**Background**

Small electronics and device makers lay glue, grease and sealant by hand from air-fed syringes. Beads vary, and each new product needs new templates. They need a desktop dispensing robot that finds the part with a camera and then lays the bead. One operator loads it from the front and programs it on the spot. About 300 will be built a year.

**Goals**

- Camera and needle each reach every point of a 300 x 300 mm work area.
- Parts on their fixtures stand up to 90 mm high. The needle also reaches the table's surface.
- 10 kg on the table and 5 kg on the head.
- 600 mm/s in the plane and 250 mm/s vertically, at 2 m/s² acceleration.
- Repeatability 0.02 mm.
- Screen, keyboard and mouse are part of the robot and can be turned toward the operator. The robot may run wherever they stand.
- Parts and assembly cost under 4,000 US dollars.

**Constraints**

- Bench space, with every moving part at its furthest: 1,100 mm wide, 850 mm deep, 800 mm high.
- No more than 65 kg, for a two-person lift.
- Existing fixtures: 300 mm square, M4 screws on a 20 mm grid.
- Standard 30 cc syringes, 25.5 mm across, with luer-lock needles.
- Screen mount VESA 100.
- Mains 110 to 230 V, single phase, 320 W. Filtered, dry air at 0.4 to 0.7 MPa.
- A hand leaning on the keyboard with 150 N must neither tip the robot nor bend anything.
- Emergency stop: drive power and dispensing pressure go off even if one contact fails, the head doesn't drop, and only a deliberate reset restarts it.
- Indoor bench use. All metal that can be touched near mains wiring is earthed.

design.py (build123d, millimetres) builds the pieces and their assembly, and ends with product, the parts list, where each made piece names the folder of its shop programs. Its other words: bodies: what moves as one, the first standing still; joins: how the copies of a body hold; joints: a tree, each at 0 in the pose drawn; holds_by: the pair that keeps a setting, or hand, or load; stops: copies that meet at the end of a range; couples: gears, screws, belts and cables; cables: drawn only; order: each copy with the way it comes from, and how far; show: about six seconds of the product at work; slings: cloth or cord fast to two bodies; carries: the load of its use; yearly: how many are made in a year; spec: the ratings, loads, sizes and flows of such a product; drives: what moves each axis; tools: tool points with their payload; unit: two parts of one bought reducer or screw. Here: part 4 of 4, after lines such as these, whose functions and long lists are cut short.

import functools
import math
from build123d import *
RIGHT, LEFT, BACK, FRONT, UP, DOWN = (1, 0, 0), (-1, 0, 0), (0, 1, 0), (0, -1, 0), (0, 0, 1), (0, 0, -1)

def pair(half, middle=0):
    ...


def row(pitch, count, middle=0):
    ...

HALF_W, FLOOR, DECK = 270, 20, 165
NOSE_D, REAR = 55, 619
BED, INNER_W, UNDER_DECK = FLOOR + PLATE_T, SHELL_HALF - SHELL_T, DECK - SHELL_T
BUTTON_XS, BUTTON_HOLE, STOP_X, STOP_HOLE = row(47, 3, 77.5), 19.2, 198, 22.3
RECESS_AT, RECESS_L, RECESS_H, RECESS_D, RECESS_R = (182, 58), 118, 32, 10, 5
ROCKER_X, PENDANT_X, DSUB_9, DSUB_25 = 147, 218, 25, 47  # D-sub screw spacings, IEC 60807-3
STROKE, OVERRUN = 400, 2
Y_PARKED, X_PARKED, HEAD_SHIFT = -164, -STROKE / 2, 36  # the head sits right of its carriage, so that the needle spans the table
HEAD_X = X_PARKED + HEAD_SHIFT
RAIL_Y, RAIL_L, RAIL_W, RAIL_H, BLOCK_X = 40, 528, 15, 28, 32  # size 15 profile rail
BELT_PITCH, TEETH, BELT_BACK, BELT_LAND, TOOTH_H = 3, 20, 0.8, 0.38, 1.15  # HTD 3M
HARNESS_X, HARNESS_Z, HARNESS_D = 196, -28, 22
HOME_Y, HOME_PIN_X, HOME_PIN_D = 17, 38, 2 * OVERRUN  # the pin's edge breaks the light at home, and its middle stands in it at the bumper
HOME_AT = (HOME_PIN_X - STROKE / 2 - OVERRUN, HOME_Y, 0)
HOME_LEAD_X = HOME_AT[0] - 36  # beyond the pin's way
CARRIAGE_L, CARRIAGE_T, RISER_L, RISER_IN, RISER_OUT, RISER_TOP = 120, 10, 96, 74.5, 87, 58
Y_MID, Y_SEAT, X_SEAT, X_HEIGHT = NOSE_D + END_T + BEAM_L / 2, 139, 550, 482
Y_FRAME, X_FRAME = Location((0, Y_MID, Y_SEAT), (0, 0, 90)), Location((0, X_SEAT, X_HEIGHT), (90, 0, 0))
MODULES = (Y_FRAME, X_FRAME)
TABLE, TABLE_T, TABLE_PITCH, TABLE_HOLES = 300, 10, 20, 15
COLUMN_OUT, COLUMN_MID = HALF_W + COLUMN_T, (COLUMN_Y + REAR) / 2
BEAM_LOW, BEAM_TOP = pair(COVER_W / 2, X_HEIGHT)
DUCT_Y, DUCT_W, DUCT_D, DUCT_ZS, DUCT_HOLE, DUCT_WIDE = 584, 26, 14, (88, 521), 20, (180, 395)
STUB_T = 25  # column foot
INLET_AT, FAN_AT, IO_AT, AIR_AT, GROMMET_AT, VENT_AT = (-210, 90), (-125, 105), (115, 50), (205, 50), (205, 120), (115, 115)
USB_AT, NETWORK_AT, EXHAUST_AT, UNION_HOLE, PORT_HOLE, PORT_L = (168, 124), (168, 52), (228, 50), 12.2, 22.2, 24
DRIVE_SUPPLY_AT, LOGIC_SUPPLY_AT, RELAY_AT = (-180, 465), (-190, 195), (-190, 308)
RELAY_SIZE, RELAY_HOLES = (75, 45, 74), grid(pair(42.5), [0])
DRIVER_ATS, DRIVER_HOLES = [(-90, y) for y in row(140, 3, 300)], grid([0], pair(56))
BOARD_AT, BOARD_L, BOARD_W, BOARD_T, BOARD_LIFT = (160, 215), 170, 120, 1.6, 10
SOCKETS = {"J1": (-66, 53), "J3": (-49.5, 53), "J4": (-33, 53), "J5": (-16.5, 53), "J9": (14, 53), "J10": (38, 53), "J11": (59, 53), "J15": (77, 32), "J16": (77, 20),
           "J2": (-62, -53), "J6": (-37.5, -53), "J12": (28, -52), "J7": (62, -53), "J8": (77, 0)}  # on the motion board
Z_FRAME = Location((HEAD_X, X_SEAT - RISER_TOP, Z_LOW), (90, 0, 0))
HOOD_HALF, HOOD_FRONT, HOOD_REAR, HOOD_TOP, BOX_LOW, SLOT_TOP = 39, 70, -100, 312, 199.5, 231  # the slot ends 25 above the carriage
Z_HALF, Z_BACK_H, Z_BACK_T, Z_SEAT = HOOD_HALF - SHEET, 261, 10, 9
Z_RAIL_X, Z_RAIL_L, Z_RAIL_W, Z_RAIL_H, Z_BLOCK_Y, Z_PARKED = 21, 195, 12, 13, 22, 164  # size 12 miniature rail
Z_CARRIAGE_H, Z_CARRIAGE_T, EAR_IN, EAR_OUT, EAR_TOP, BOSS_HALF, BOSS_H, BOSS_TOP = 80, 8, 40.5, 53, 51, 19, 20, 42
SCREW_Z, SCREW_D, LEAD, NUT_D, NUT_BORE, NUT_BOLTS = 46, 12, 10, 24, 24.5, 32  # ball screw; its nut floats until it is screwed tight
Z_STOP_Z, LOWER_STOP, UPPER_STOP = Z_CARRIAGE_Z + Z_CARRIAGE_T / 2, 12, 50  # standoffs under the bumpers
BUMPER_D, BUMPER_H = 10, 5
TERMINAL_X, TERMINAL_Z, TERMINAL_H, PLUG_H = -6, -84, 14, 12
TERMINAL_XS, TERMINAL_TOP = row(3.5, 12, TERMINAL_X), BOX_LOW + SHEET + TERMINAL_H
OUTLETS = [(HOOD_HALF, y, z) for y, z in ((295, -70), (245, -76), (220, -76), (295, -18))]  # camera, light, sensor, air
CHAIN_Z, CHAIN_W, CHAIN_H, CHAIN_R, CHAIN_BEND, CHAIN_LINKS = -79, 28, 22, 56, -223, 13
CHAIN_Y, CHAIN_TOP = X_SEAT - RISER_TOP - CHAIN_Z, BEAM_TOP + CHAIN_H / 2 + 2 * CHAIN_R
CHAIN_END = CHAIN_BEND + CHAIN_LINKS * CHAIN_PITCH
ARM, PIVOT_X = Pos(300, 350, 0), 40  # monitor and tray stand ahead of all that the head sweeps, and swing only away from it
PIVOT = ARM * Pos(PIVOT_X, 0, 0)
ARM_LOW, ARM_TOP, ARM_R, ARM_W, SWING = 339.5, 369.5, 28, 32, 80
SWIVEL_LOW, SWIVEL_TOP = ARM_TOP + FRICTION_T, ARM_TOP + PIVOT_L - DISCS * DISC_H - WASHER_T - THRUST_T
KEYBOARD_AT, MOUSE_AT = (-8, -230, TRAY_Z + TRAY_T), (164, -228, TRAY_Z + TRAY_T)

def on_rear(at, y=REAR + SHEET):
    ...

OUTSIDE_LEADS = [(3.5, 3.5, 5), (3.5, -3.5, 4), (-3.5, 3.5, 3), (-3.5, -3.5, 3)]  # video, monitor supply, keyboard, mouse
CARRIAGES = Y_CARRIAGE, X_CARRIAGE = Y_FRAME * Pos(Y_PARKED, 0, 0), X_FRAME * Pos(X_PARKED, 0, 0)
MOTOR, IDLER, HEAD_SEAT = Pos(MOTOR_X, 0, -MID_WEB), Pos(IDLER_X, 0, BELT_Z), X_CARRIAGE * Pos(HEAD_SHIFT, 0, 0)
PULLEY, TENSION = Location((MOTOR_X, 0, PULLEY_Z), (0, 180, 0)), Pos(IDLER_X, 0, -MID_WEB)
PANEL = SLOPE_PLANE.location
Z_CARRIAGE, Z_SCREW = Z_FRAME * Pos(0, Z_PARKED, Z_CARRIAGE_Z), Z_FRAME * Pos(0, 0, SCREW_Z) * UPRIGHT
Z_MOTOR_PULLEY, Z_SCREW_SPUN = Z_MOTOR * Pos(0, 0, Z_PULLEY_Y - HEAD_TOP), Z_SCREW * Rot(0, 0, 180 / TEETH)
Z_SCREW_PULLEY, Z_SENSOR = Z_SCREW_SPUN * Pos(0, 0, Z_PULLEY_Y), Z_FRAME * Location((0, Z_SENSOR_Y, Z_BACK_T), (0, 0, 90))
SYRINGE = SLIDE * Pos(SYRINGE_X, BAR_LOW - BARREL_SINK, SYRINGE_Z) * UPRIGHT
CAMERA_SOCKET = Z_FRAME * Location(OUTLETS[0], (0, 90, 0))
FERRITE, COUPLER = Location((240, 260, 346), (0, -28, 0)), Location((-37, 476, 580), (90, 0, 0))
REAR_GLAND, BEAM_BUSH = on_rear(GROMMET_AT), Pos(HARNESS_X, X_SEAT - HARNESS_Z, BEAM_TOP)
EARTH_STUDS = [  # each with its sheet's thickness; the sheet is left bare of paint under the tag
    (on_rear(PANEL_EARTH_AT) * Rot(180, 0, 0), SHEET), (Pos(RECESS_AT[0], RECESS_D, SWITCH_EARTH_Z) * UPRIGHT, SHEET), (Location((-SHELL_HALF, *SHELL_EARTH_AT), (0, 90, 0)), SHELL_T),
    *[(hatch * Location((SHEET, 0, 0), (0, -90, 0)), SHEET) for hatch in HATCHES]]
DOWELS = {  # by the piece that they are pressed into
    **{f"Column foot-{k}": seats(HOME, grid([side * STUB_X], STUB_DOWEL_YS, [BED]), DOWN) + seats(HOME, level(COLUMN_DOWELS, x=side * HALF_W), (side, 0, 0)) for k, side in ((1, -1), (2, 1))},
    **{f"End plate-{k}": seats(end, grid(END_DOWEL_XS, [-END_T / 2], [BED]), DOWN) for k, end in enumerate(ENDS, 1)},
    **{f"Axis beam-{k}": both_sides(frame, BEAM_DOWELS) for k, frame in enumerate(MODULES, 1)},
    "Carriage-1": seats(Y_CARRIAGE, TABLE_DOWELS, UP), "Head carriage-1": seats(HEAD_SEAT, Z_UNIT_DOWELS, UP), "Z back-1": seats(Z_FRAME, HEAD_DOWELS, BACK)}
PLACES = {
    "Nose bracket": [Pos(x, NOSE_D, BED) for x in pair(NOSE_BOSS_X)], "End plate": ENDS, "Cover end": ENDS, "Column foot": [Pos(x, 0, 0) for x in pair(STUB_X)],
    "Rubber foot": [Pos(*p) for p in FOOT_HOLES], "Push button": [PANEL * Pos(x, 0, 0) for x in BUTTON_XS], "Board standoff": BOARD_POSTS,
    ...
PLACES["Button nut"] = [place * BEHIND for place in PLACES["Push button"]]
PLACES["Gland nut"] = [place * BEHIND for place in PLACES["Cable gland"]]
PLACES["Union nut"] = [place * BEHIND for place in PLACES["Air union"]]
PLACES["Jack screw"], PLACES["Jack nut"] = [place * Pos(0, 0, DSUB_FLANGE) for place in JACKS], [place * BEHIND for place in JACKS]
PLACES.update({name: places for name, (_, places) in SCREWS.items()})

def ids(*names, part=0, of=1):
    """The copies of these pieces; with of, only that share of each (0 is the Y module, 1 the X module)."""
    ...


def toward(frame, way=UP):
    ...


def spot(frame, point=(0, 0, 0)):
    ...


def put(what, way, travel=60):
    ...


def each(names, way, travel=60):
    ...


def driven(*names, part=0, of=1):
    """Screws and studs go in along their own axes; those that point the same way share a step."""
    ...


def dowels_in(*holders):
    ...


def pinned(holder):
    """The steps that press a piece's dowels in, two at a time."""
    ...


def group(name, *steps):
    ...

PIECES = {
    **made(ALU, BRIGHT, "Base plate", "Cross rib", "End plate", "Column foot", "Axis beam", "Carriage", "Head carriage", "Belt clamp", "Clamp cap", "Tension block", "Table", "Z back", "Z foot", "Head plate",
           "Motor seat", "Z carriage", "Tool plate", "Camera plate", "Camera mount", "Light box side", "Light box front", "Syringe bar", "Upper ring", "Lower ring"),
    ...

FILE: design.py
def module_steps(k):
    """An axis module on the bench, up to its belt."""
    frame, tag = MODULES[k], "YX"[k]
    one = lambda *names: ids(*names, part=k, of=2)
    up, down, rings = toward(frame), toward(frame, DOWN), list(zip(one("Idler inner ring"), one("Idler outer ring")))
    return [put(one("Axis beam"), up), *pinned(f"Axis beam-{k + 1}"), put(one("Rail"), up), *driven("Rail screw", part=k, of=2), put(one("Ball block"), toward(frame, LEFT), 180),
            group(f"{tag} motor", put(one("Stepper motor", "Motor shaft"), up), put(one("Drive pulley"), up), driven("Set screw", part=k, of=4)),
            put(f"@{tag} motor", down, 110), *driven("Motor screw", part=k, of=2),
            group(f"{tag} tensioner", put(one("Tension block"), up), put(one("Idler pin"), up)), put(f"@{tag} tensioner", down, 100), *driven("Lock screw", part=k, of=2),
            group(f"{tag} idler", put(one("Idler"), up), put(list(rings[0]), down), put(one("Idler spacer"), up), put(list(rings[1]), up)),
            put(f"@{tag} idler", up), put(one("Idler clip"), toward(frame, LEFT), 12), put(f"Home sensor-{k + 1}", up), *driven("Sensor screw", part=k, of=3),
            group(f"{tag} belt", put(one("Belt clamp"), up), put(one("Long belt"), up), put(one("Clamp cap"), toward(frame, FRONT)), driven("Cap screw", part=k, of=2)),
            put(f"@{tag} belt", up)]


def carriage_steps(k):
    up = toward(MODULES[k])
    return [group(f"{'YX'[k]} carriage", put(CARRIAGE_IDS[k], up), pinned(CARRIAGE_IDS[k]), put(f"Home pin-{k + 1}", up)), put(f"@{'YX'[k]} carriage", up),
            *driven("Block screw", "Clamp screw", part=k, of=2)]


def earth_steps(k):
    """A stud pressed in from outside; tag and nut from inside."""
    stud = PLACES["Earth stud"][k - 1]
    return [put(f"Earth stud-{k}", toward(stud, DOWN), 20), *each([f"Earth tag-{k}", f"Earth nut-{k}"], toward(stud), 20)]


def bond_steps(seats, way):
    """Toothed washers, tags and screws on these of the earth seats."""
    return [put([f"{name}-{first + k}" for k in seats], way, 25) for name, first in (("Earth washer", 0), ("Earth tag", len(EARTH_STUDS)), ("Earth screw", 0))]


OUTWARD, CARRIAGE_IDS = toward(PANEL), ids("Carriage", "Head carriage")
ORDER = group(
    "robot", put("Base plate-1", UP), put(ids("Rubber foot", part=0, of=2), DOWN), driven("Foot screw", part=0, of=2), put("Cross rib-1", UP), driven("Rib screw"),
    put(ids("Drive supply", "Logic supply", "Stepper driver", "Stop relay", "Computer", "Air regulator", "Dispense valve"), UP, 100), bond_steps((1, 2, 3), UP),
    driven("Drive supply screw", "Logic supply screw", "Unit screw", "Board standoff"), put("Motion board-1", UP), driven("Board screw"),
    group("Y module", module_steps(0), put("End plate-1", FRONT), put("End plate-2", BACK), driven("Beam screw", "Tension screw", part=0, of=2), pinned("End plate-1"), pinned("End plate-2")),
    put("@Y module", UP, 160), driven("End plate screw"),
    [step for foot in ids("Column foot") for step in (group(f"pinned {foot}", put(foot, UP), pinned(foot)), put(f"@pinned {foot}", UP, 140))], driven("Column foot screw"),
    group("strip", put("Control strip-1", OUTWARD), put(ids("Push button"), OUTWARD), put(ids("Stop body", "Stop head"), OUTWARD),
          put(ids("Button nut", "Stop nut"), toward(PANEL, DOWN)), put("Stop contacts-1", toward(PANEL, DOWN))),
    group("switches", put("Switch plate-1", BACK), earth_steps(2), put(ids("Rocker body", "Rocker"), FRONT), put("Pendant socket-1", FRONT), driven("Jack screw", "Jack nut", part=0, of=2)),
    group("nose", put("Nose-1", UP), put("@switches", BACK), driven("Switch plate screw"), put("@strip", OUTWARD), put("Strip washer-1", OUTWARD, 20), driven("Strip screw"), put(ids("Nose bracket"), BACK), driven("Nose screw"),
          bond_steps([4], BACK)),
    put("@nose", FRONT, 80), driven("Bracket screw"),
    group("rear", put("Rear panel-1", BACK), put(ids("Inlet nut"), FRONT), earth_steps(1), put(ids("Mains inlet", "Rear gland", "IO socket", "USB socket", "Network socket") + ids("Air union")[1:], BACK),
          put(["Fan-1", "Bush nut-1", *ids("Union nut")[1:], *ids("Socket nut")[1:]], FRONT), driven("Inlet screw", "Fan screw"), driven("Jack screw", "Jack nut", part=1, of=2)),
    put("@rear", BACK), driven("Rear panel screw"),
    group("shell", put("Shell-1", UP), driven("Hatch nut"), earth_steps(3), put(ids("Cover end"), UP), driven("Cover end screw"), driven("Carriage bumper", part=0, of=2)),
    put("@shell", UP, 160), driven("Shell screw"),
    carriage_steps(0), put("Y cover-1", UP), driven("Y cover screw"), put("Table-1", UP), driven("Table screw"),
    *[group(f"{name} column", put(f"{name} column-1", way), driven("Carriage bumper", part=k - 1, of=4), each([f"Rubber foot-{k}", f"Foot screw-{k}"], DOWN))
      for name, way, k in (("Left", LEFT, 3), ("Right", RIGHT, 4))],
    put("@Right column", RIGHT), driven("Column bolt", part=0, of=2),
    group("X module", module_steps(1), carriage_steps(1)), put("@X module", LEFT, 600), driven("Beam screw", part=2, of=4),
    put("@Left column", LEFT), driven("Column bolt", part=1, of=2), driven("Beam screw", part=3, of=4), driven("Tension screw", part=1, of=2),
    group("back", put("Beam back-1", BACK), put(ids("Chain nut"), DOWN, 20), put("Cable bush-1", UP, 20), put("Bush nut-2", DOWN, 20)), put("@back", BACK, 110), driven("Beam back screw"),
    put("Left column cover-1", LEFT), put("Right column cover-1", RIGHT), put("Earth washer-5", RIGHT, 25), put("Earth washer-6", LEFT, 25), driven("Column cover screw"), put("X cover-1", FRONT), driven("X cover screw"),
    group("Z motor", put(ids("Z motor", "Z motor shaft"), UP), put("Motor seat-1", UP), driven("Z motor screw"), put("Z motor pulley-1", UP), driven("Set screw", part=2, of=4),
          put("Z belt-1", UP)),  # hung slack on this pulley, the belt then slides down over the screw's, which has no flanges
    group("box", put("Motor box-1", BACK), put(ids("Cable gland", "Camera socket") + ["Air union-1"], RIGHT, 30), put(ids("Gland nut") + ["Union nut-1", "Socket nut-1"], LEFT, 30)),
    group("Z unit", put("Z back-1", FRONT), pinned("Z back-1"), put(ids("Z rail"), FRONT), driven("Z rail screw"), put(ids("Z block"), UP, 130), put("Home sensor-3", UP, 100), driven("Sensor screw", part=2, of=3),
          group("Z carriage", put("Z carriage-1", FRONT), put("Z home pin-1", BACK)), put("@Z carriage", FRONT), driven("Z block screw"),
          put(ids("Ball screw", "Ball nut"), DOWN, 320),
          group("Z head", put("Head plate-1", UP), driven("Upper stop post"), put("Bumper-2", DOWN, 20)), put("@Z head", UP, 110), driven("Head plate screw"),
          [put(list(rings), UP) for rings in zip(ids("Thrust inner ring"), ids("Thrust outer ring"))], put("Bearing cap-1", UP), driven("Bearing cap screw"),
          each(ids("Screw spacer", "Screw nut"), UP), driven("Ball nut screw"), put(ids("Foot inner ring", "Foot outer ring"), DOWN),  # the nut is screwed tight where the hanging screw has centred it
          group("Z foot", put("Z foot-1", DOWN), driven("Lower stop post"), put("Bumper-1", UP, 20)), put("@Z foot", DOWN), driven("Z foot screw"),
          put("Screw pulley-1", UP), driven("Set screw", part=3, of=4), put("@Z motor", UP, 110), driven("Seat screw"),
          group("floor", put("Box floor-1", DOWN), put(ids("Head terminal", "Head plug"), UP), driven("Terminal screw")),
          driven("Floor standoff"), put("@floor", DOWN), driven("Floor screw"), put("@box", RIGHT, 120), put("Chain plate-1", LEFT), driven("Motor box screw", "Lid standoff"),
          put("Z cover-1", FRONT, 90), driven("Z cover screw"), put("Hood lid-1", UP), driven("Lid screw")),
    put("@Z unit", FRONT, 120), driven("Z unit screw"), put("Cable chain-1", LEFT, 500), driven("Chain screw"),
    put("Tool plate-1", FRONT), driven("Tool plate screw"), put("Tool strip-1", FRONT), driven("Tool strip screw"),
    group("light box", put(ids("Light box side"), UP), put("Light box front-1", FRONT), driven("Box front screw"), put("Adapter plate-1", FRONT), driven("Adapter screw"),
          put("Height sensor-1", BACK), driven("Height sensor screw"), put("Light-1", DOWN), driven("Light screw"), put("Camera plate-1", BACK), driven("Box rear screw")),
    put("@light box", FRONT), driven("Camera plate screw"),
    group("camera", put("Camera-1", FRONT), put("Camera mount-1", BACK), driven("Camera screw"), put("Lens-1", DOWN)), put("@camera", FRONT), driven("Mount screw"),
    put("Syringe bar-1", FRONT), driven("Bar screw"), put("Upper ring-1", UP), put("Lower ring-1", DOWN), driven("Ring screw"),
    put(ids("Barrel", "Piston", "Barrel cap", "Needle hub", "Needle"), UP, 140), driven("Thumb screw"), put("Tube coupler-1", RIGHT),
    put("Arm bracket-1", RIGHT), driven("Arm screw"),
    each(ids("Stop pin", "Friction washer", "Swivel", "Thrust washer", "Pivot washer", "Disc spring", "Pivot screw"), UP),
    group("post", put("Monitor post-1", FRONT), put("Tray-1", UP), put(ids("Monitor", "Screen"), FRONT), driven("Monitor screw")), put("@post", FRONT), driven("Post screw"),
    put(ids("Keyboard", "Keys"), UP), put("Mouse-1", UP), put("Ferrite-1", LEFT),
    group("left hatch", put("Side hatch-1", LEFT), earth_steps(4)), put("@left hatch", LEFT),
    group("right hatch", put("Side hatch-2", RIGHT), earth_steps(5)), put("@right hatch", RIGHT), driven("Hatch screw"))["steps"]

BODIES = {"frame": ["Base plate-1"]}
for k, axis in enumerate("yx"):
    BODIES[f"{axis} carriage"] = [CARRIAGE_IDS[k], *dowels_in(CARRIAGE_IDS[k]), *ids("Ball block", "Belt clamp", "Clamp cap", "Home pin", "Cap screw", "Clamp screw", "Block screw", part=k, of=2)]
    BODIES[f"{axis} rotor"] = ids("Motor shaft", "Drive pulley", part=k, of=2) + ids("Set screw", part=k, of=4)
    BODIES[f"{axis} idler"] = ids("Idler", "Idler outer ring", part=k, of=2)
BODIES["y carriage"] += ids("Table", "Table screw")
BODIES["x carriage"] += ["Home sensor-3", "Air union-1", "Union nut-1", "Socket nut-1", *dowels_in("Z back-1"), *ids("Bumper"), *ids("Sensor screw", part=2, of=3), *ids("Chain screw", part=1, of=2), *ids(
    "Z back", "Z foot", "Head plate", "Bearing cap", "Motor seat", "Z cover", "Motor box", "Chain plate", "Hood lid", "Box floor", "Z rail", "Thrust outer ring", "Foot outer ring", "Z motor", "Z belt",
    "Lower stop post", "Upper stop post", "Lid standoff", "Floor standoff", "Cable gland", "Gland nut", "Z unit screw", "Z rail screw", "Z foot screw", "Head plate screw", "Bearing cap screw", "Z motor screw", "Seat screw", "Z cover screw",
    "Motor box screw", "Lid screw", "Floor screw", "Head terminal", "Head plug", "Terminal screw", "Camera socket", "Tube coupler")]
BODIES["z rotor"] = ids("Z motor shaft", "Z motor pulley") + ids("Set screw", part=2, of=4)
BODIES["z screw"] = ids("Ball screw", "Thrust inner ring", "Foot inner ring", "Screw spacer", "Screw nut", "Screw pulley") + ids("Set screw", part=3, of=4)
BODIES["slide"] = ids(
    "Z carriage", "Z block", "Ball nut", "Z home pin", "Tool plate", "Tool strip", "Camera plate", "Camera mount", "Camera", "Lens", "Light box side", "Light box front", "Light", "Adapter plate",
    "Height sensor", "Syringe bar", "Upper ring", "Lower ring", "Thumb screw", "Barrel", "Piston", "Barrel cap", "Needle hub", "Needle", "Z block screw", "Ball nut screw", "Tool plate screw",
    "Tool strip screw", "Camera plate screw", "Mount screw", "Camera screw", "Box rear screw", "Box front screw", "Light screw", "Adapter screw", "Height sensor screw", "Bar screw", "Ring screw")
BODIES["monitor arm"] = ids("Swivel", "Monitor post", "Tray", "Monitor", "Screen", "Keyboard", "Keys", "Mouse", "Ferrite", "Post screw", "Monitor screw")


def cable(d, finish, *runs):
    """A cable along runs of points, each on its body; it keeps heading from the point before to the point after."""
    points = [(body, Vector(*p)) for body, *run in runs for p in run]
    ways = [(b - a).normalized() for (_, a), (_, b) in zip(points, points[1:])]
    headings = [ways[0], *((a + b).normalized() for a, b in zip(ways, ways[1:])), ways[-1]]
    return {"d": d, "finish": finish, "through": [[body, [round(v, 2) for v in p], [round(v, 3) for v in way]] for (body, p), way in zip(points, headings)]}


def up_the_column(lane):
    """From inside the base, through the right column's duct, into the beam; lanes 0 to 5 lie side by side."""
    y, s = DUCT_Y + (lane % 3 - 1) * 5.2, (lane // 3 - 0.5) * 5.4
    (low, high), x = DUCT_ZS, COLUMN_OUT - DUCT_D / 2 + s
    return [(HALF_W - 40, y, low - s), (HALF_W - STUB_T - 3, y, low - s), (HALF_W + 3, y, low - s), (x, y, low + 13 - s), (x, y, low + 40), (x, y, high - 40), (x, y, high - 13 + s), (HALF_W + 3, y, high + s), (HALF_W - 40, y, high + s)]


def through_the_chain(lane):
    """Up out of the beam and along the chain into the motor box; lanes 0 to 3."""
    y, low, wall = CHAIN_Y + (lane - 1.5) * 5.2, BEAM_TOP + CHAIN_H / 2, HEAD_X - HOOD_HALF
    x, hole = HARNESS_X + (lane // 2 - 0.5) * 6, X_SEAT - HARNESS_Z + (lane % 2 - 0.5) * 6
    bend = [(CHAIN_BEND - (CHAIN_R - 1) * math.sin(math.radians(a)), y, low + CHAIN_R - CHAIN_R * math.cos(math.radians(a))) for a in range(0, 181, 45)]
    return ([(x, hole, BEAM_TOP - 21), (x, hole, BEAM_TOP - 2), (x - 14, y, low + 1), (CHAIN_END + 8, y, low), (CHAIN_END - 8, y, low)],
            [(CHAIN_BEND + 8, y, low), *bend, (wall + 4, y, CHAIN_TOP + 1)])


def to_the_head(lane, d, finish, start, inside, *outside):
    fixed, moving = through_the_chain(lane)
    return cable(d, finish, ("frame", *start, *up_the_column(lane), *fixed), ("x carriage", *moving, *inside), *outside)


def plug(socket, along=0):
    """Where a lead meets its socket on the motion board."""
    return BOARD_AT[0] + SOCKETS[socket][0] + along, BOARD_AT[1] + SOCKETS[socket][1], BED + BOARD_LIFT + BOARD_T + 6


def terminal(way):
    return spot(Z_FRAME, (TERMINAL_XS[way], TERMINAL_TOP, TERMINAL_Z + 4))


def head_plug(way):
    return spot(Z_FRAME, (TERMINAL_XS[way], TERMINAL_TOP + PLUG_H, TERMINAL_Z - 4))


def relay(way, lift=0):
    """Over a terminal of the stop relay: mains in, mains out, stop, reset, board."""
    return row(RELAY_SIZE[0] / 6, 5, RELAY_AT[0])[way], RELAY_AT[1], BED + RELAY_SIZE[2] + lift


def to_home_sensor(frame):
    """Up through the beam's web, behind the sensor."""
    return [spot(frame, (HOME_LEAD_X + x, HOME_Y, z)) for x, z in ((0, -14), (0, -1), (4, 8), (13, 8), (HOME_AT[0] - 14 - HOME_LEAD_X, 2.5))]


def earth(k, x, y):
    """Where a lead meets the rim of earth tag k."""
    return spot(PLACES["Earth tag"][k - 1], (x, y, 1.5))


LIGHT_OUT, SENSOR_OUT, AIR_OUT = [[spot(Z_FRAME, (x + k, y, z)) for k in (-12, -9, 21, 27)] for x, y, z in OUTLETS[1:]]
GLAND_WAY = (-20, -9, 31, 42)
DRIVER_Z, SUPPLY_Z, RUBBER, TUBE = BED + 75.5, BED + 18, "black rubber", "white plastic"
# Supplies and leads
#   Mains 110-230 V 320 W: inlet with 8 A slow fuse, rocker (both poles), Logic supply; from there through two contacts of the Stop relay (one pole on each channel) to the Drive supply.
#   Mains and earth leads have cores of 1 mm2. The Drive supply's switch is set to the buyer's mains before it is screwed on.
#   Earth: wired from the inlet to the base plate's three tags, and from them to both supplies, rear panel, shell, hatches, switch plate and nose.
#   Control strip and column covers: a toothed washer under one screw of each, on bare metal. The columns are left unpainted where they meet their feet.
#   36 V 5.9 A (Drive supply): the three drivers, which bear 50 V, so braking has 14 V of room.
#   Stop relay: each of the stop button's two contacts is one channel, and only the reset button pulls it in again.
#   Its third and fourth contacts, one on each channel and in series, feed the brake and the valve, and free the step pulses.
#   24 V 4.5 A (Logic supply): Motion board, computer, monitor, fan, regulator. The board makes 5 V 1 A for itself and the drivers' inputs.
#   Y, X, Z motor, 2.8 A a phase: Stepper driver 3, 2, 1 (4.2 A), four cores of 0.75 mm2. Their step, direction and ready signal: board J3, J4, J5. The brake lifts only while the Z driver is ready.
#   Brake, two lights, Z home sensor, height sensor: board J10, by eight cores to the Head plug, where the Z motor's lead ends too. X and Y home sensors: J6.
#   Buttons: J2. Stop relay: J9. Valve: J15. Fan: J16. Regulator: J11. Pendant socket: J7. Computer: J8. Eight inputs and eight outputs at the rear socket: J12.
#   Camera (by two leads that meet in the Camera socket), monitor, keyboard, mouse, rear USB and network sockets
#   Air 0.4-0.7 MPa, filtered and dry: rear union, regulator, valve, 4 mm tube through the chain to the barrel's cap. The exhaust leaves by the second rear union; the computer sets pressure and suck-back.
CABLES = [
    cable(6, RUBBER, ("frame", (-210, 588, 90), (-212, 560, 88), (-244, 505, 76), (-250, 470, 75), (-250, 170, 70), (-246, 135, 66), (-225, 95, 50), (-170, 86, 45), (90, 86, 48), (130, 78, 60), (140, 56, 60), (140, 36, 57))),
    cable(6, RUBBER, ("frame", (154, 36, 57), (151, 70, 61), (105, 97, 55), (-160, 97, 66), (-225, 120, 72), (-235, 225, 76), (-226, 250, 70), (-222, 253, SUPPLY_Z))),
    cable(5, RUBBER, ("frame", (-213, 252, SUPPLY_Z), (-213, 256, 85), (-215, 282, 126), relay(0, 16), relay(0))),
    cable(5, RUBBER, ("frame", relay(1), relay(1, 16), (-210, 334, 126), (-223, 360, 85), (-225, 364, SUPPLY_Z))),
    *[cable(2.5, "green plastic", ("frame", *run)) for run in (
        [(-203, 588, 88), (-195, 584, 66), (-178, 588, 36), earth(6, -4, 0)],
        [earth(6, 4, 0), (-152, 589, 40), earth(7, -4, 0)],
        [earth(7, 3, -3), (-118, 572, 33), (-52, 520, 31), (-45, 200, 31), (20, 116, 31), (170, 122, 32), earth(8, -3, 3)],
        [earth(7, -3, -3), (-147, 584, 58), (-145, 564, 74), (-140, 350, 72), (-142, 282, 74), (-172, 268, 72), (-200, 256, 64), (-204, 252, SUPPLY_Z)],
        [earth(8, 0, -4), (206, 100, 50), (228, 82, 100), (238, 62, 134), earth(9, 0, 4.5)],
        [earth(7, 0, 4), (-150, 604, 38), (-174, 611, 46), earth(1, -4.5, 0)],
        [earth(7, 4, 0), (-124, 584, 42), (-122, 580, 60), (-130, 556, 66), (-152, 400, 66), (-184, 368, 68), (-190, 364, SUPPLY_Z)],
        [earth(7, 0, -4), (-142, 578, 52), (-158, 562, 64), (-215, 520, 64), (-254, 502, 62), earth(3, 4.5, 0)],
        [earth(3, 0, -4.5), (-259, 470, 86), (-258, 400, 58), (-259, 330, 75), earth(4, 0, -4.5)],
        [earth(8, 4, 0), (235, 122, 42), (256, 170, 70), (258, 230, 55), (259, 265, 78), earth(5, 0, -4.5)],
        [earth(8, -4, 0), (187, 102, 40), (185, 78, 60), (184, 48, 64), (183, 24, 70), earth(2, 0, 4.5)])],
    *[cable(4, "red plastic", ("frame", (-172 + 7 * k, 364, SUPPLY_Z), (-168 + 7 * k, 363, 90), (-128, (y + 340) / 2, 126 + 4 * k), (-96, y - 17, 122), (-90, y - 17, DRIVER_Z))) for k, (_, y) in enumerate(DRIVER_ATS[::-1])],
    cable(4, "red plastic", ("frame", (-160, 252, SUPPLY_Z), (-140, 245, 64), (-118, 232, 56), (-60, 230, 40), (40, 230, 42), (66, 262, 58), (84, 270, 62), plug("J1"))),
    cable(4, "red plastic", ("frame", (-152, 252, SUPPLY_Z), (-130, 290, 62), (-116, 362, 50), (-60, 372, 40), (60, 372, 45), (92, 368, 86), (140, 364, 94), (160, 357, BED + 48))),
    *[cable(4, "grey plastic", ("frame", plug(f"J{3 + k}"), (90, 285, 70), (50, (y + 300) / 2, 56), (-45, y, 52), (-66.5, y - 10, 70), (-70, y - 26, 112), (-90, y - 34, DRIVER_Z)))
      for k, (_, y) in enumerate(DRIVER_ATS[::-1])],
    cable(4, RUBBER, ("frame", plug("J9"), (150, 296, 62), (80, 325, 48), (40, 365, 36), (-60, 366, 36), (-108, 364, 40), (-128, 338, 70), (-146, 316, 116), relay(4, 13), relay(4))),

    cable(3, RUBBER, ("frame", plug("J16"), (230, 246, 62), (200, 304, 60), (150, 314, 50), (76, 335, 46), (50, 420, 40), (-30, 540, 40), (-95, 582, 52), (-110, 594, 68))),
    cable(5, RUBBER, ("frame", (-90, 474, DRIVER_Z), (-88, 488, 122), (-80, 520, 100), (-66, 530, 60), (-25, 532, 60), (0, 545, 83))),
    cable(3, RUBBER, ("frame", plug("J6", -3), (105, 152, 60), (60, 145, 58), (0, 138, 66), *to_home_sensor(Y_FRAME))),
    *[cable(3, RUBBER, ("frame", spot(PANEL, (x, 0, -28)), (x + 14, 50, 100), (95 + 8 * k, 110, 70), plug("J2", 3 * k - 3))) for k, x in enumerate(BUTTON_XS[1:])],
    cable(3, RUBBER, ("frame", spot(PANEL, (BUTTON_XS[0], 0, -28)), (50, 49, 100), (76, 54, 88), (82, 110, 68), plug("J2", -6))),
    cable(4, RUBBER, ("frame", spot(PANEL, (STOP_X, 0, -47)), (190, 85, 88), (140, 118, 50), (0, 112, 46), (-108, 90, 78), (-130, 150, 96), (-168, 270, 128), relay(2, 16), relay(2))),
    cable(3, RUBBER, ("frame", spot(PANEL, (BUTTON_XS[1], -4, -28)), (84, 58, 96), (76, 104, 62), (0, 122, 54), (-64, 100, 60), (-104, 94, 86), (-122, 152, 100), (-156, 272, 124), relay(3, 14), relay(3))),
    cable(4.5, RUBBER, ("frame", spot(on_rear(USB_AT), (0, 0, -PORT_L)), (166, 574, 124), (146, 520, 112), (122, 484, 66), (120, 465, 60))),
    cable(5, "grey plastic", ("frame", spot(on_rear(NETWORK_AT), (0, 0, -PORT_L)), (166, 583, 51), (157, 560, 45), (156, 465, 45))),
    cable(4, "grey plastic", ("frame", (PENDANT_X, RECESS_D + 10, RECESS_AT[1]), (PENDANT_X, 70, 60), (225, 135, 62), plug("J7"))),
    cable(4, "grey plastic", ("frame", plug("J8"), (240, 250, 76), (200, 360, 94), (160, 378, BED + 48))),
    cable(6, "grey plastic", ("frame", plug("J12"), (130, 200, 80), (74, 300, 66), (74, 560, 56), (105, 592, 50), (IO_AT[0], REAR - 8, IO_AT[1]))),
    cable(3, RUBBER, ("frame", plug("J15"), (230, 270, 80), (200, 330, 100), (140, 490, 96), (120, 524, BED + 42))),
    cable(3, RUBBER, ("frame", plug("J11"), (215, 330, 100), (200, 505, 124), (195, 528, BED + 80))),
    cable(4, "blue plastic", ("frame", (AIR_AT[0], REAR - 8, AIR_AT[1]), (AIR_AT[0], 590, 52), (198, 570, 60))),
    cable(4, "blue plastic", ("frame", (177, 545, 60), (135, 545, 55))),
    cable(4, "blue plastic", ("frame", (126, 577, 42), (138, 589, 38), (165, 589, 35), (210, 588, 37), (227, 599, 48), (EXHAUST_AT[0], REAR - 8, EXHAUST_AT[1]))),
    cable(5, RUBBER, ("frame", (-90, 334, DRIVER_Z), (-80, 350, 120), (-68, 366, 70), (-40, 385, 52), (60, 480, 66), (90, 570, 80), (170, 592, 84), *up_the_column(4), (203, 590, 510), (199, 594, 492), (207, 594, 482))),
    cable(3, RUBBER, ("frame", plug("J6", 3), (200, 200, 76), (238, 320, 70), (232, 490, 84), (221, 570, 90), *up_the_column(5), (-150, 584, 506), (-192, 578, 499), *to_home_sensor(X_FRAME))),
    to_the_head(0, 5, RUBBER, [(-90, 194, DRIVER_Z), (-80, 212, 120), (-68, 226, 70), (-40, 245, 50), (62, 330, 50), (80, 480, 84), (160, 580, 86)], [(-182, 569, 676), (-180, 577, 648), head_plug(2)]),
    cable(4, RUBBER, ("x carriage", terminal(1), (-185, 570, 626), (-182, 565, 640), (-178, 557, 645))),
    cable(3, RUBBER, ("x carriage", terminal(4), (-175, 570, 620), (-173, 561, 622), (-170, 551, 616))),
    to_the_head(1, 5, RUBBER, [plug("J10"), (230, 330, 92), (224, 500, 92), (219, 574, 90)], [(-172, 574, 674), (-167, 579, 645), head_plug(7)]),
    to_the_head(2, 4.5, RUBBER, [(160, 443, BED + 48), (160, 470, 100), (160, 560, 98), (190, 589, 91)], [(-176, 567, 687), spot(CAMERA_SOCKET, (0, 0, -PORT_L))]),
    cable(4.5, RUBBER, ("x carriage", *[spot(CAMERA_SOCKET, (0, 0, z)) for z in (24, 30)], (-72, 543, 655), (-48, 500, 594), (-72, 440, 600)),
          ("slide", (-112, 392, 622), (-148, 372, 626), (-163, 367, 612), (-164, 367, 596))),
    to_the_head(3, 4, TUBE, [(120, 566, BED + 42), (135, 580, 88), (190, 579, 85)], [(-180, 574, 687), (-166, 556, 698), (-148, 540, 694), (-147, 518, 690), *AIR_OUT, (-70, 502, 650), (-42, 506, 596), *[spot(COUPLER, (0, 0, z)) for z in (-16, -12, 12, 16)], (-50, 440, 606),
                                                                                    (-122, 402, 640), (-188, 400, 664), (-200, 382, 664), (-180, 366, 658), (-122, 372, 648), (-110, 354, 642)],
                ("slide", (-142, 340, 624), (-186, 340, 592), (-198, 340, 548), (-172, 338, 502), (-146, 334, 487), (-142, 326, 505), (-160, 322, 530), (-192, 314, 560), (-222, 304, 561), (-243, 297, 538), spot(SYRINGE, (0, 0, 150)))),
    cable(3, RUBBER, ("x carriage", (-164, 480, 601), (-156, 478, 613), (-155, 479, 628), (-155, 494, 630), (-143, 499, 625), (-137.5, 513, 622), (-137.5, 528, 622), (-139, 550, 626), (-153, 566, 634), (-166, 571, 626), terminal(6))),
    *[cable(3, RUBBER, ("x carriage", terminal(8 + (s < 0)), (-157 - s, 571 + s, 630), *[(x, y + s, z) for x, y, z in LIGHT_OUT], (-70, 540 + s, 615), (-51 + 2 * s, 495, 583), (-70, 435 + 2 * s, 592)),
            ("slide", (-108, 390 + 2 * s, 612), (-134 + 3 * s, 380, 596), (-126 + 5 * s, 378, 555), (-97 + 4 * s, 396, 505), (-86 + 4 * s, 399, 455), (-101 + s, 387 + s, 418), (-121, 372 + 2 * s, 409))) for s in (-1.6, 1.6)],
    cable(5, RUBBER, ("x carriage", terminal(11), (-151, 576, 622), (-152, 576, 636), (-163, 571, 650), (-176, 568, 651), (-187, 565, 640), (-186, 563, 626), (-172, 562, 616), (-155, 562, 617),
                      *SENSOR_OUT, (-85, 562, 611), (-78, 540, 600), (-58, 490, 580), (-76, 425, 596)),
          ("slide", (-115, 372, 610), (-160, 346, 603), (-196, 350, 580), (-211, 345, 500), (-222, 340, 455), (-224, 340, 438))),
    cable(2.5, "#d2603c plastic", ("slide", (-232, 334, 438), (-222, 334, 462), (-210, 334, 473), (-200, 336, 466), (-208, 344, 448), (-212, 356, 425), (-207, 362, 408))),
    *[cable(d, finish, ("frame", (160, start, BED + 48), (168 + 3 * k, start + 24, 104), (190 + x, 520, 124 + y), *[spot(REAR_GLAND, (x, y, z)) for z in GLAND_WAY],
                        (250 + 3 * k, 690 + 2 * k, 108 + 5 * k), (350 + 4 * k, 625, 72 + 10 * k), (356 + 4 * k, 540, 100 + 10 * k), (328 + 5 * k, 400, 160 + 6 * k)), ("monitor arm", *run))
      for k, ((x, y, d), (start, finish, run)) in enumerate(zip(OUTSIDE_LEADS, (
          (443, "#1e3c96 plastic", [(283, 300, 245), (262, 279, 312), (261, 279, 360), (258, 279, 408), (246, 273, 426), (236, 258, 432)]),
          (357, RUBBER, [(290, 292, 245), (264, 267, 305), *[spot(FERRITE, (0, 0, z)) for z in (-15, -11, 11, 15)], (223, 257, 388), (220, 254, 431)]),
          (400, RUBBER, [(312, 290, 240), (358, 246, 314), (355, 214, 348), (330, 194, 339), (326, 182, 331)]),
          (422, RUBBER, [(324, 290, 238), (374, 250, 310), (416, 218, 346), (448, 192, 337), (456, 169, 328)]))))],
]

TRAVEL = {axis: list(pair(STROKE / 2 + OVERRUN, -parked)) for axis, parked in (("y", Y_PARKED), ("x", X_PARKED))}
BEAD_X, BEAD_Y, BEAD_Z = pair(130, 247), pair(130, 122), -103.5
Z_TRAVEL = [LOWER_STOP + BUMPER_H + Z_CARRIAGE_H / 2 - Z_PARKED, Z_BACK_H - UPPER_STOP - BUMPER_H - Z_CARRIAGE_H / 2 - Z_PARKED]
product = {
    "name": "Desktop vision dispensing robot",
    "yearly": 300,
    "pieces": PIECES,
    "bodies": BODIES,
    "joins": [
        *[[f"Idler pin-{k}", f"Tension block-{k}", "press"] for k in (1, 2)], *[[pin, carriage, "press"] for pin, carriage in zip(ids("Home pin"), CARRIAGE_IDS)],
        *[[dowel, holder, "press"] for holder in DOWELS for dowel in dowels_in(holder)],
        *[[f"Idler outer ring-{k + 1}", f"Idler-{k // 2 + 1}", "press"] for k in range(4)], *[[f"Idler clip-{k}", f"Idler pin-{k}", "snap"] for k in (1, 2)],
        ["Z home pin-1", "Z carriage-1", "press"], ["Foot inner ring-1", "Ball screw-1", "press"],
        *[[nut, "Rear panel-1", "press"] for nut in ids("Inlet nut")], *[[nut, "Beam back-1", "press"] for nut in ids("Chain nut")], *[[nut, "Shell-1", "press"] for nut in ids("Hatch nut")],
        *[[stud, sheet, "press"] for stud, sheet in zip(ids("Earth stud"), ids("Rear panel", "Switch plate", "Shell", "Side hatch"))],
        ["Rocker body-1", "Switch plate-1", "snap"],
        ["Tray-1", "Monitor post-1", "weld"],  # spot welds
        ["Keyboard-1", "Tray-1", "rests"], ["Mouse-1", "Tray-1", "rests"]],
    "joints": [
        *[joint for axis, frame, carriage in zip("yx", MODULES, CARRIAGES) for joint in (
            {"name": axis, "type": "slide", "on": "frame", "moves": f"{axis} carriage", "at": spot(carriage, (0, 0, RAIL_H)), "axis": toward(frame, RIGHT), "range": TRAVEL[axis]},
            {"name": f"{axis} motor", "type": "hinge", "on": "frame", "moves": f"{axis} rotor", "at": spot(frame * PULLEY), "axis": toward(frame)},
            {"name": f"{axis} idler", "type": "hinge", "on": "frame", "moves": f"{axis} idler", "at": spot(frame * IDLER), "axis": toward(frame)})],
        {"name": "z", "type": "slide", "on": "x carriage", "moves": "slide", "at": spot(Z_CARRIAGE), "axis": UP, "range": Z_TRAVEL},
        {"name": "z screw", "type": "hinge", "on": "x carriage", "moves": "z screw", "at": spot(Z_SCREW_PULLEY), "axis": UP},
        {"name": "z motor", "type": "hinge", "on": "x carriage", "moves": "z rotor", "at": spot(Z_MOTOR_PULLEY), "axis": UP},
        {"name": "monitor swing", "type": "hinge", "on": "frame", "moves": "monitor arm", "at": spot(PIVOT, (0, 0, SWIVEL_LOW)), "axis": UP, "range": [0, SWING], "holds_by": ["Friction washer-1", "Swivel-1"]}],
    "stops": [
        *[{"joint": axis, "at": TRAVEL[axis][end], "between": [CARRIAGE_IDS[k], ids("Carriage bumper", part=2 * k + end, of=4)[0]]} for k, axis in enumerate("yx") for end in (0, 1)],
        *[{"joint": "z", "at": Z_TRAVEL[end], "between": ["Z carriage-1", f"Bumper-{end + 1}"]} for end in (0, 1)],
        *[{"joint": "monitor swing", "at": angle, "between": ["Swivel-1", "Stop pin-1"]} for angle in (0, SWING)]],
    "couples": [
        *[couple for k, axis in enumerate("yx", 1) for couple in (
            {"follows": f"{axis} motor", "drive": axis, "ratio": 360 / (TEETH * BELT_PITCH), "between": [f"Drive pulley-{k}", f"Belt clamp-{k}"], "belt": f"Long belt-{k}"},
            {"follows": f"{axis} idler", "drive": f"{axis} motor", "between": [f"Idler-{k}", f"Drive pulley-{k}"], "belt": f"Long belt-{k}"})],
        {"follows": "z screw", "drive": "z", "ratio": -360 / LEAD, "between": ["Ball screw-1", "Ball nut-1"], "unit": True},
        {"follows": "z motor", "drive": "z screw", "between": ["Z motor pulley-1", "Screw pulley-1"], "belt": "Z belt-1"}],
    "slings": [["Cable chain-1", "frame", "x carriage"]],
    "drives": [
        *[{"joint": axis, "by": [f"Stepper motor-{k}", f"Motor shaft-{k}"], "rated": 63, "peak": 125, "speed": 600} for k, axis in enumerate("yx", 1)],
        {"joint": "z", "by": ["Z motor-1", "Z motor shaft-1"], "rated": 170, "peak": 310, "speed": 250, "brake": True}],
    # The needle runs from x = -247 to 153, and meets the table 103.8 down its stroke. The slide's 5 kg bear on the tool plate, not on the needle
    "tools": [{"on": "Needle-1", "at": spot(SYRINGE, (0, 0, -36)), "payload_kg": 5}, {"on": "Table-1", "at": spot(Y_CARRIAGE, (0, 0, RISER_TOP + TABLE_T)), "payload_kg": 10}],
    "carries": [{"on": ["Table-1"], "newtons": 100}],
    "cables": CABLES,
    "order": ORDER,
    "show": [
        {"move": {"x": 164, "y": 194}, "seconds": 0.7}, {"light": True, "seconds": 0.3},
        {"move": {"x": BEAD_X[0], "y": BEAD_Y[1], "z": BEAD_Z}, "seconds": 0.6},
        *[{"move": {axis: to}, "seconds": 0.7} for axis, to in (("x", BEAD_X[1]), ("y", BEAD_Y[0]), ("x", BEAD_X[0]), ("y", BEAD_Y[1]))],
        {"move": {"z": 0}, "seconds": 0.5}, {"move": {"x": 0, "y": 0}, "seconds": 0.7}],
    "spec": {"grams": 50000,
             "volts": 230, "watts": 320, "mates": [["Monitor post-1", "VESA 100"]],
             "loads": [{"on": "Tray-1", "newtons": 150, "way": DOWN, "at": spot(ARM, KEYBOARD_AT)}]},  # a hand leaning on the keyboard
}
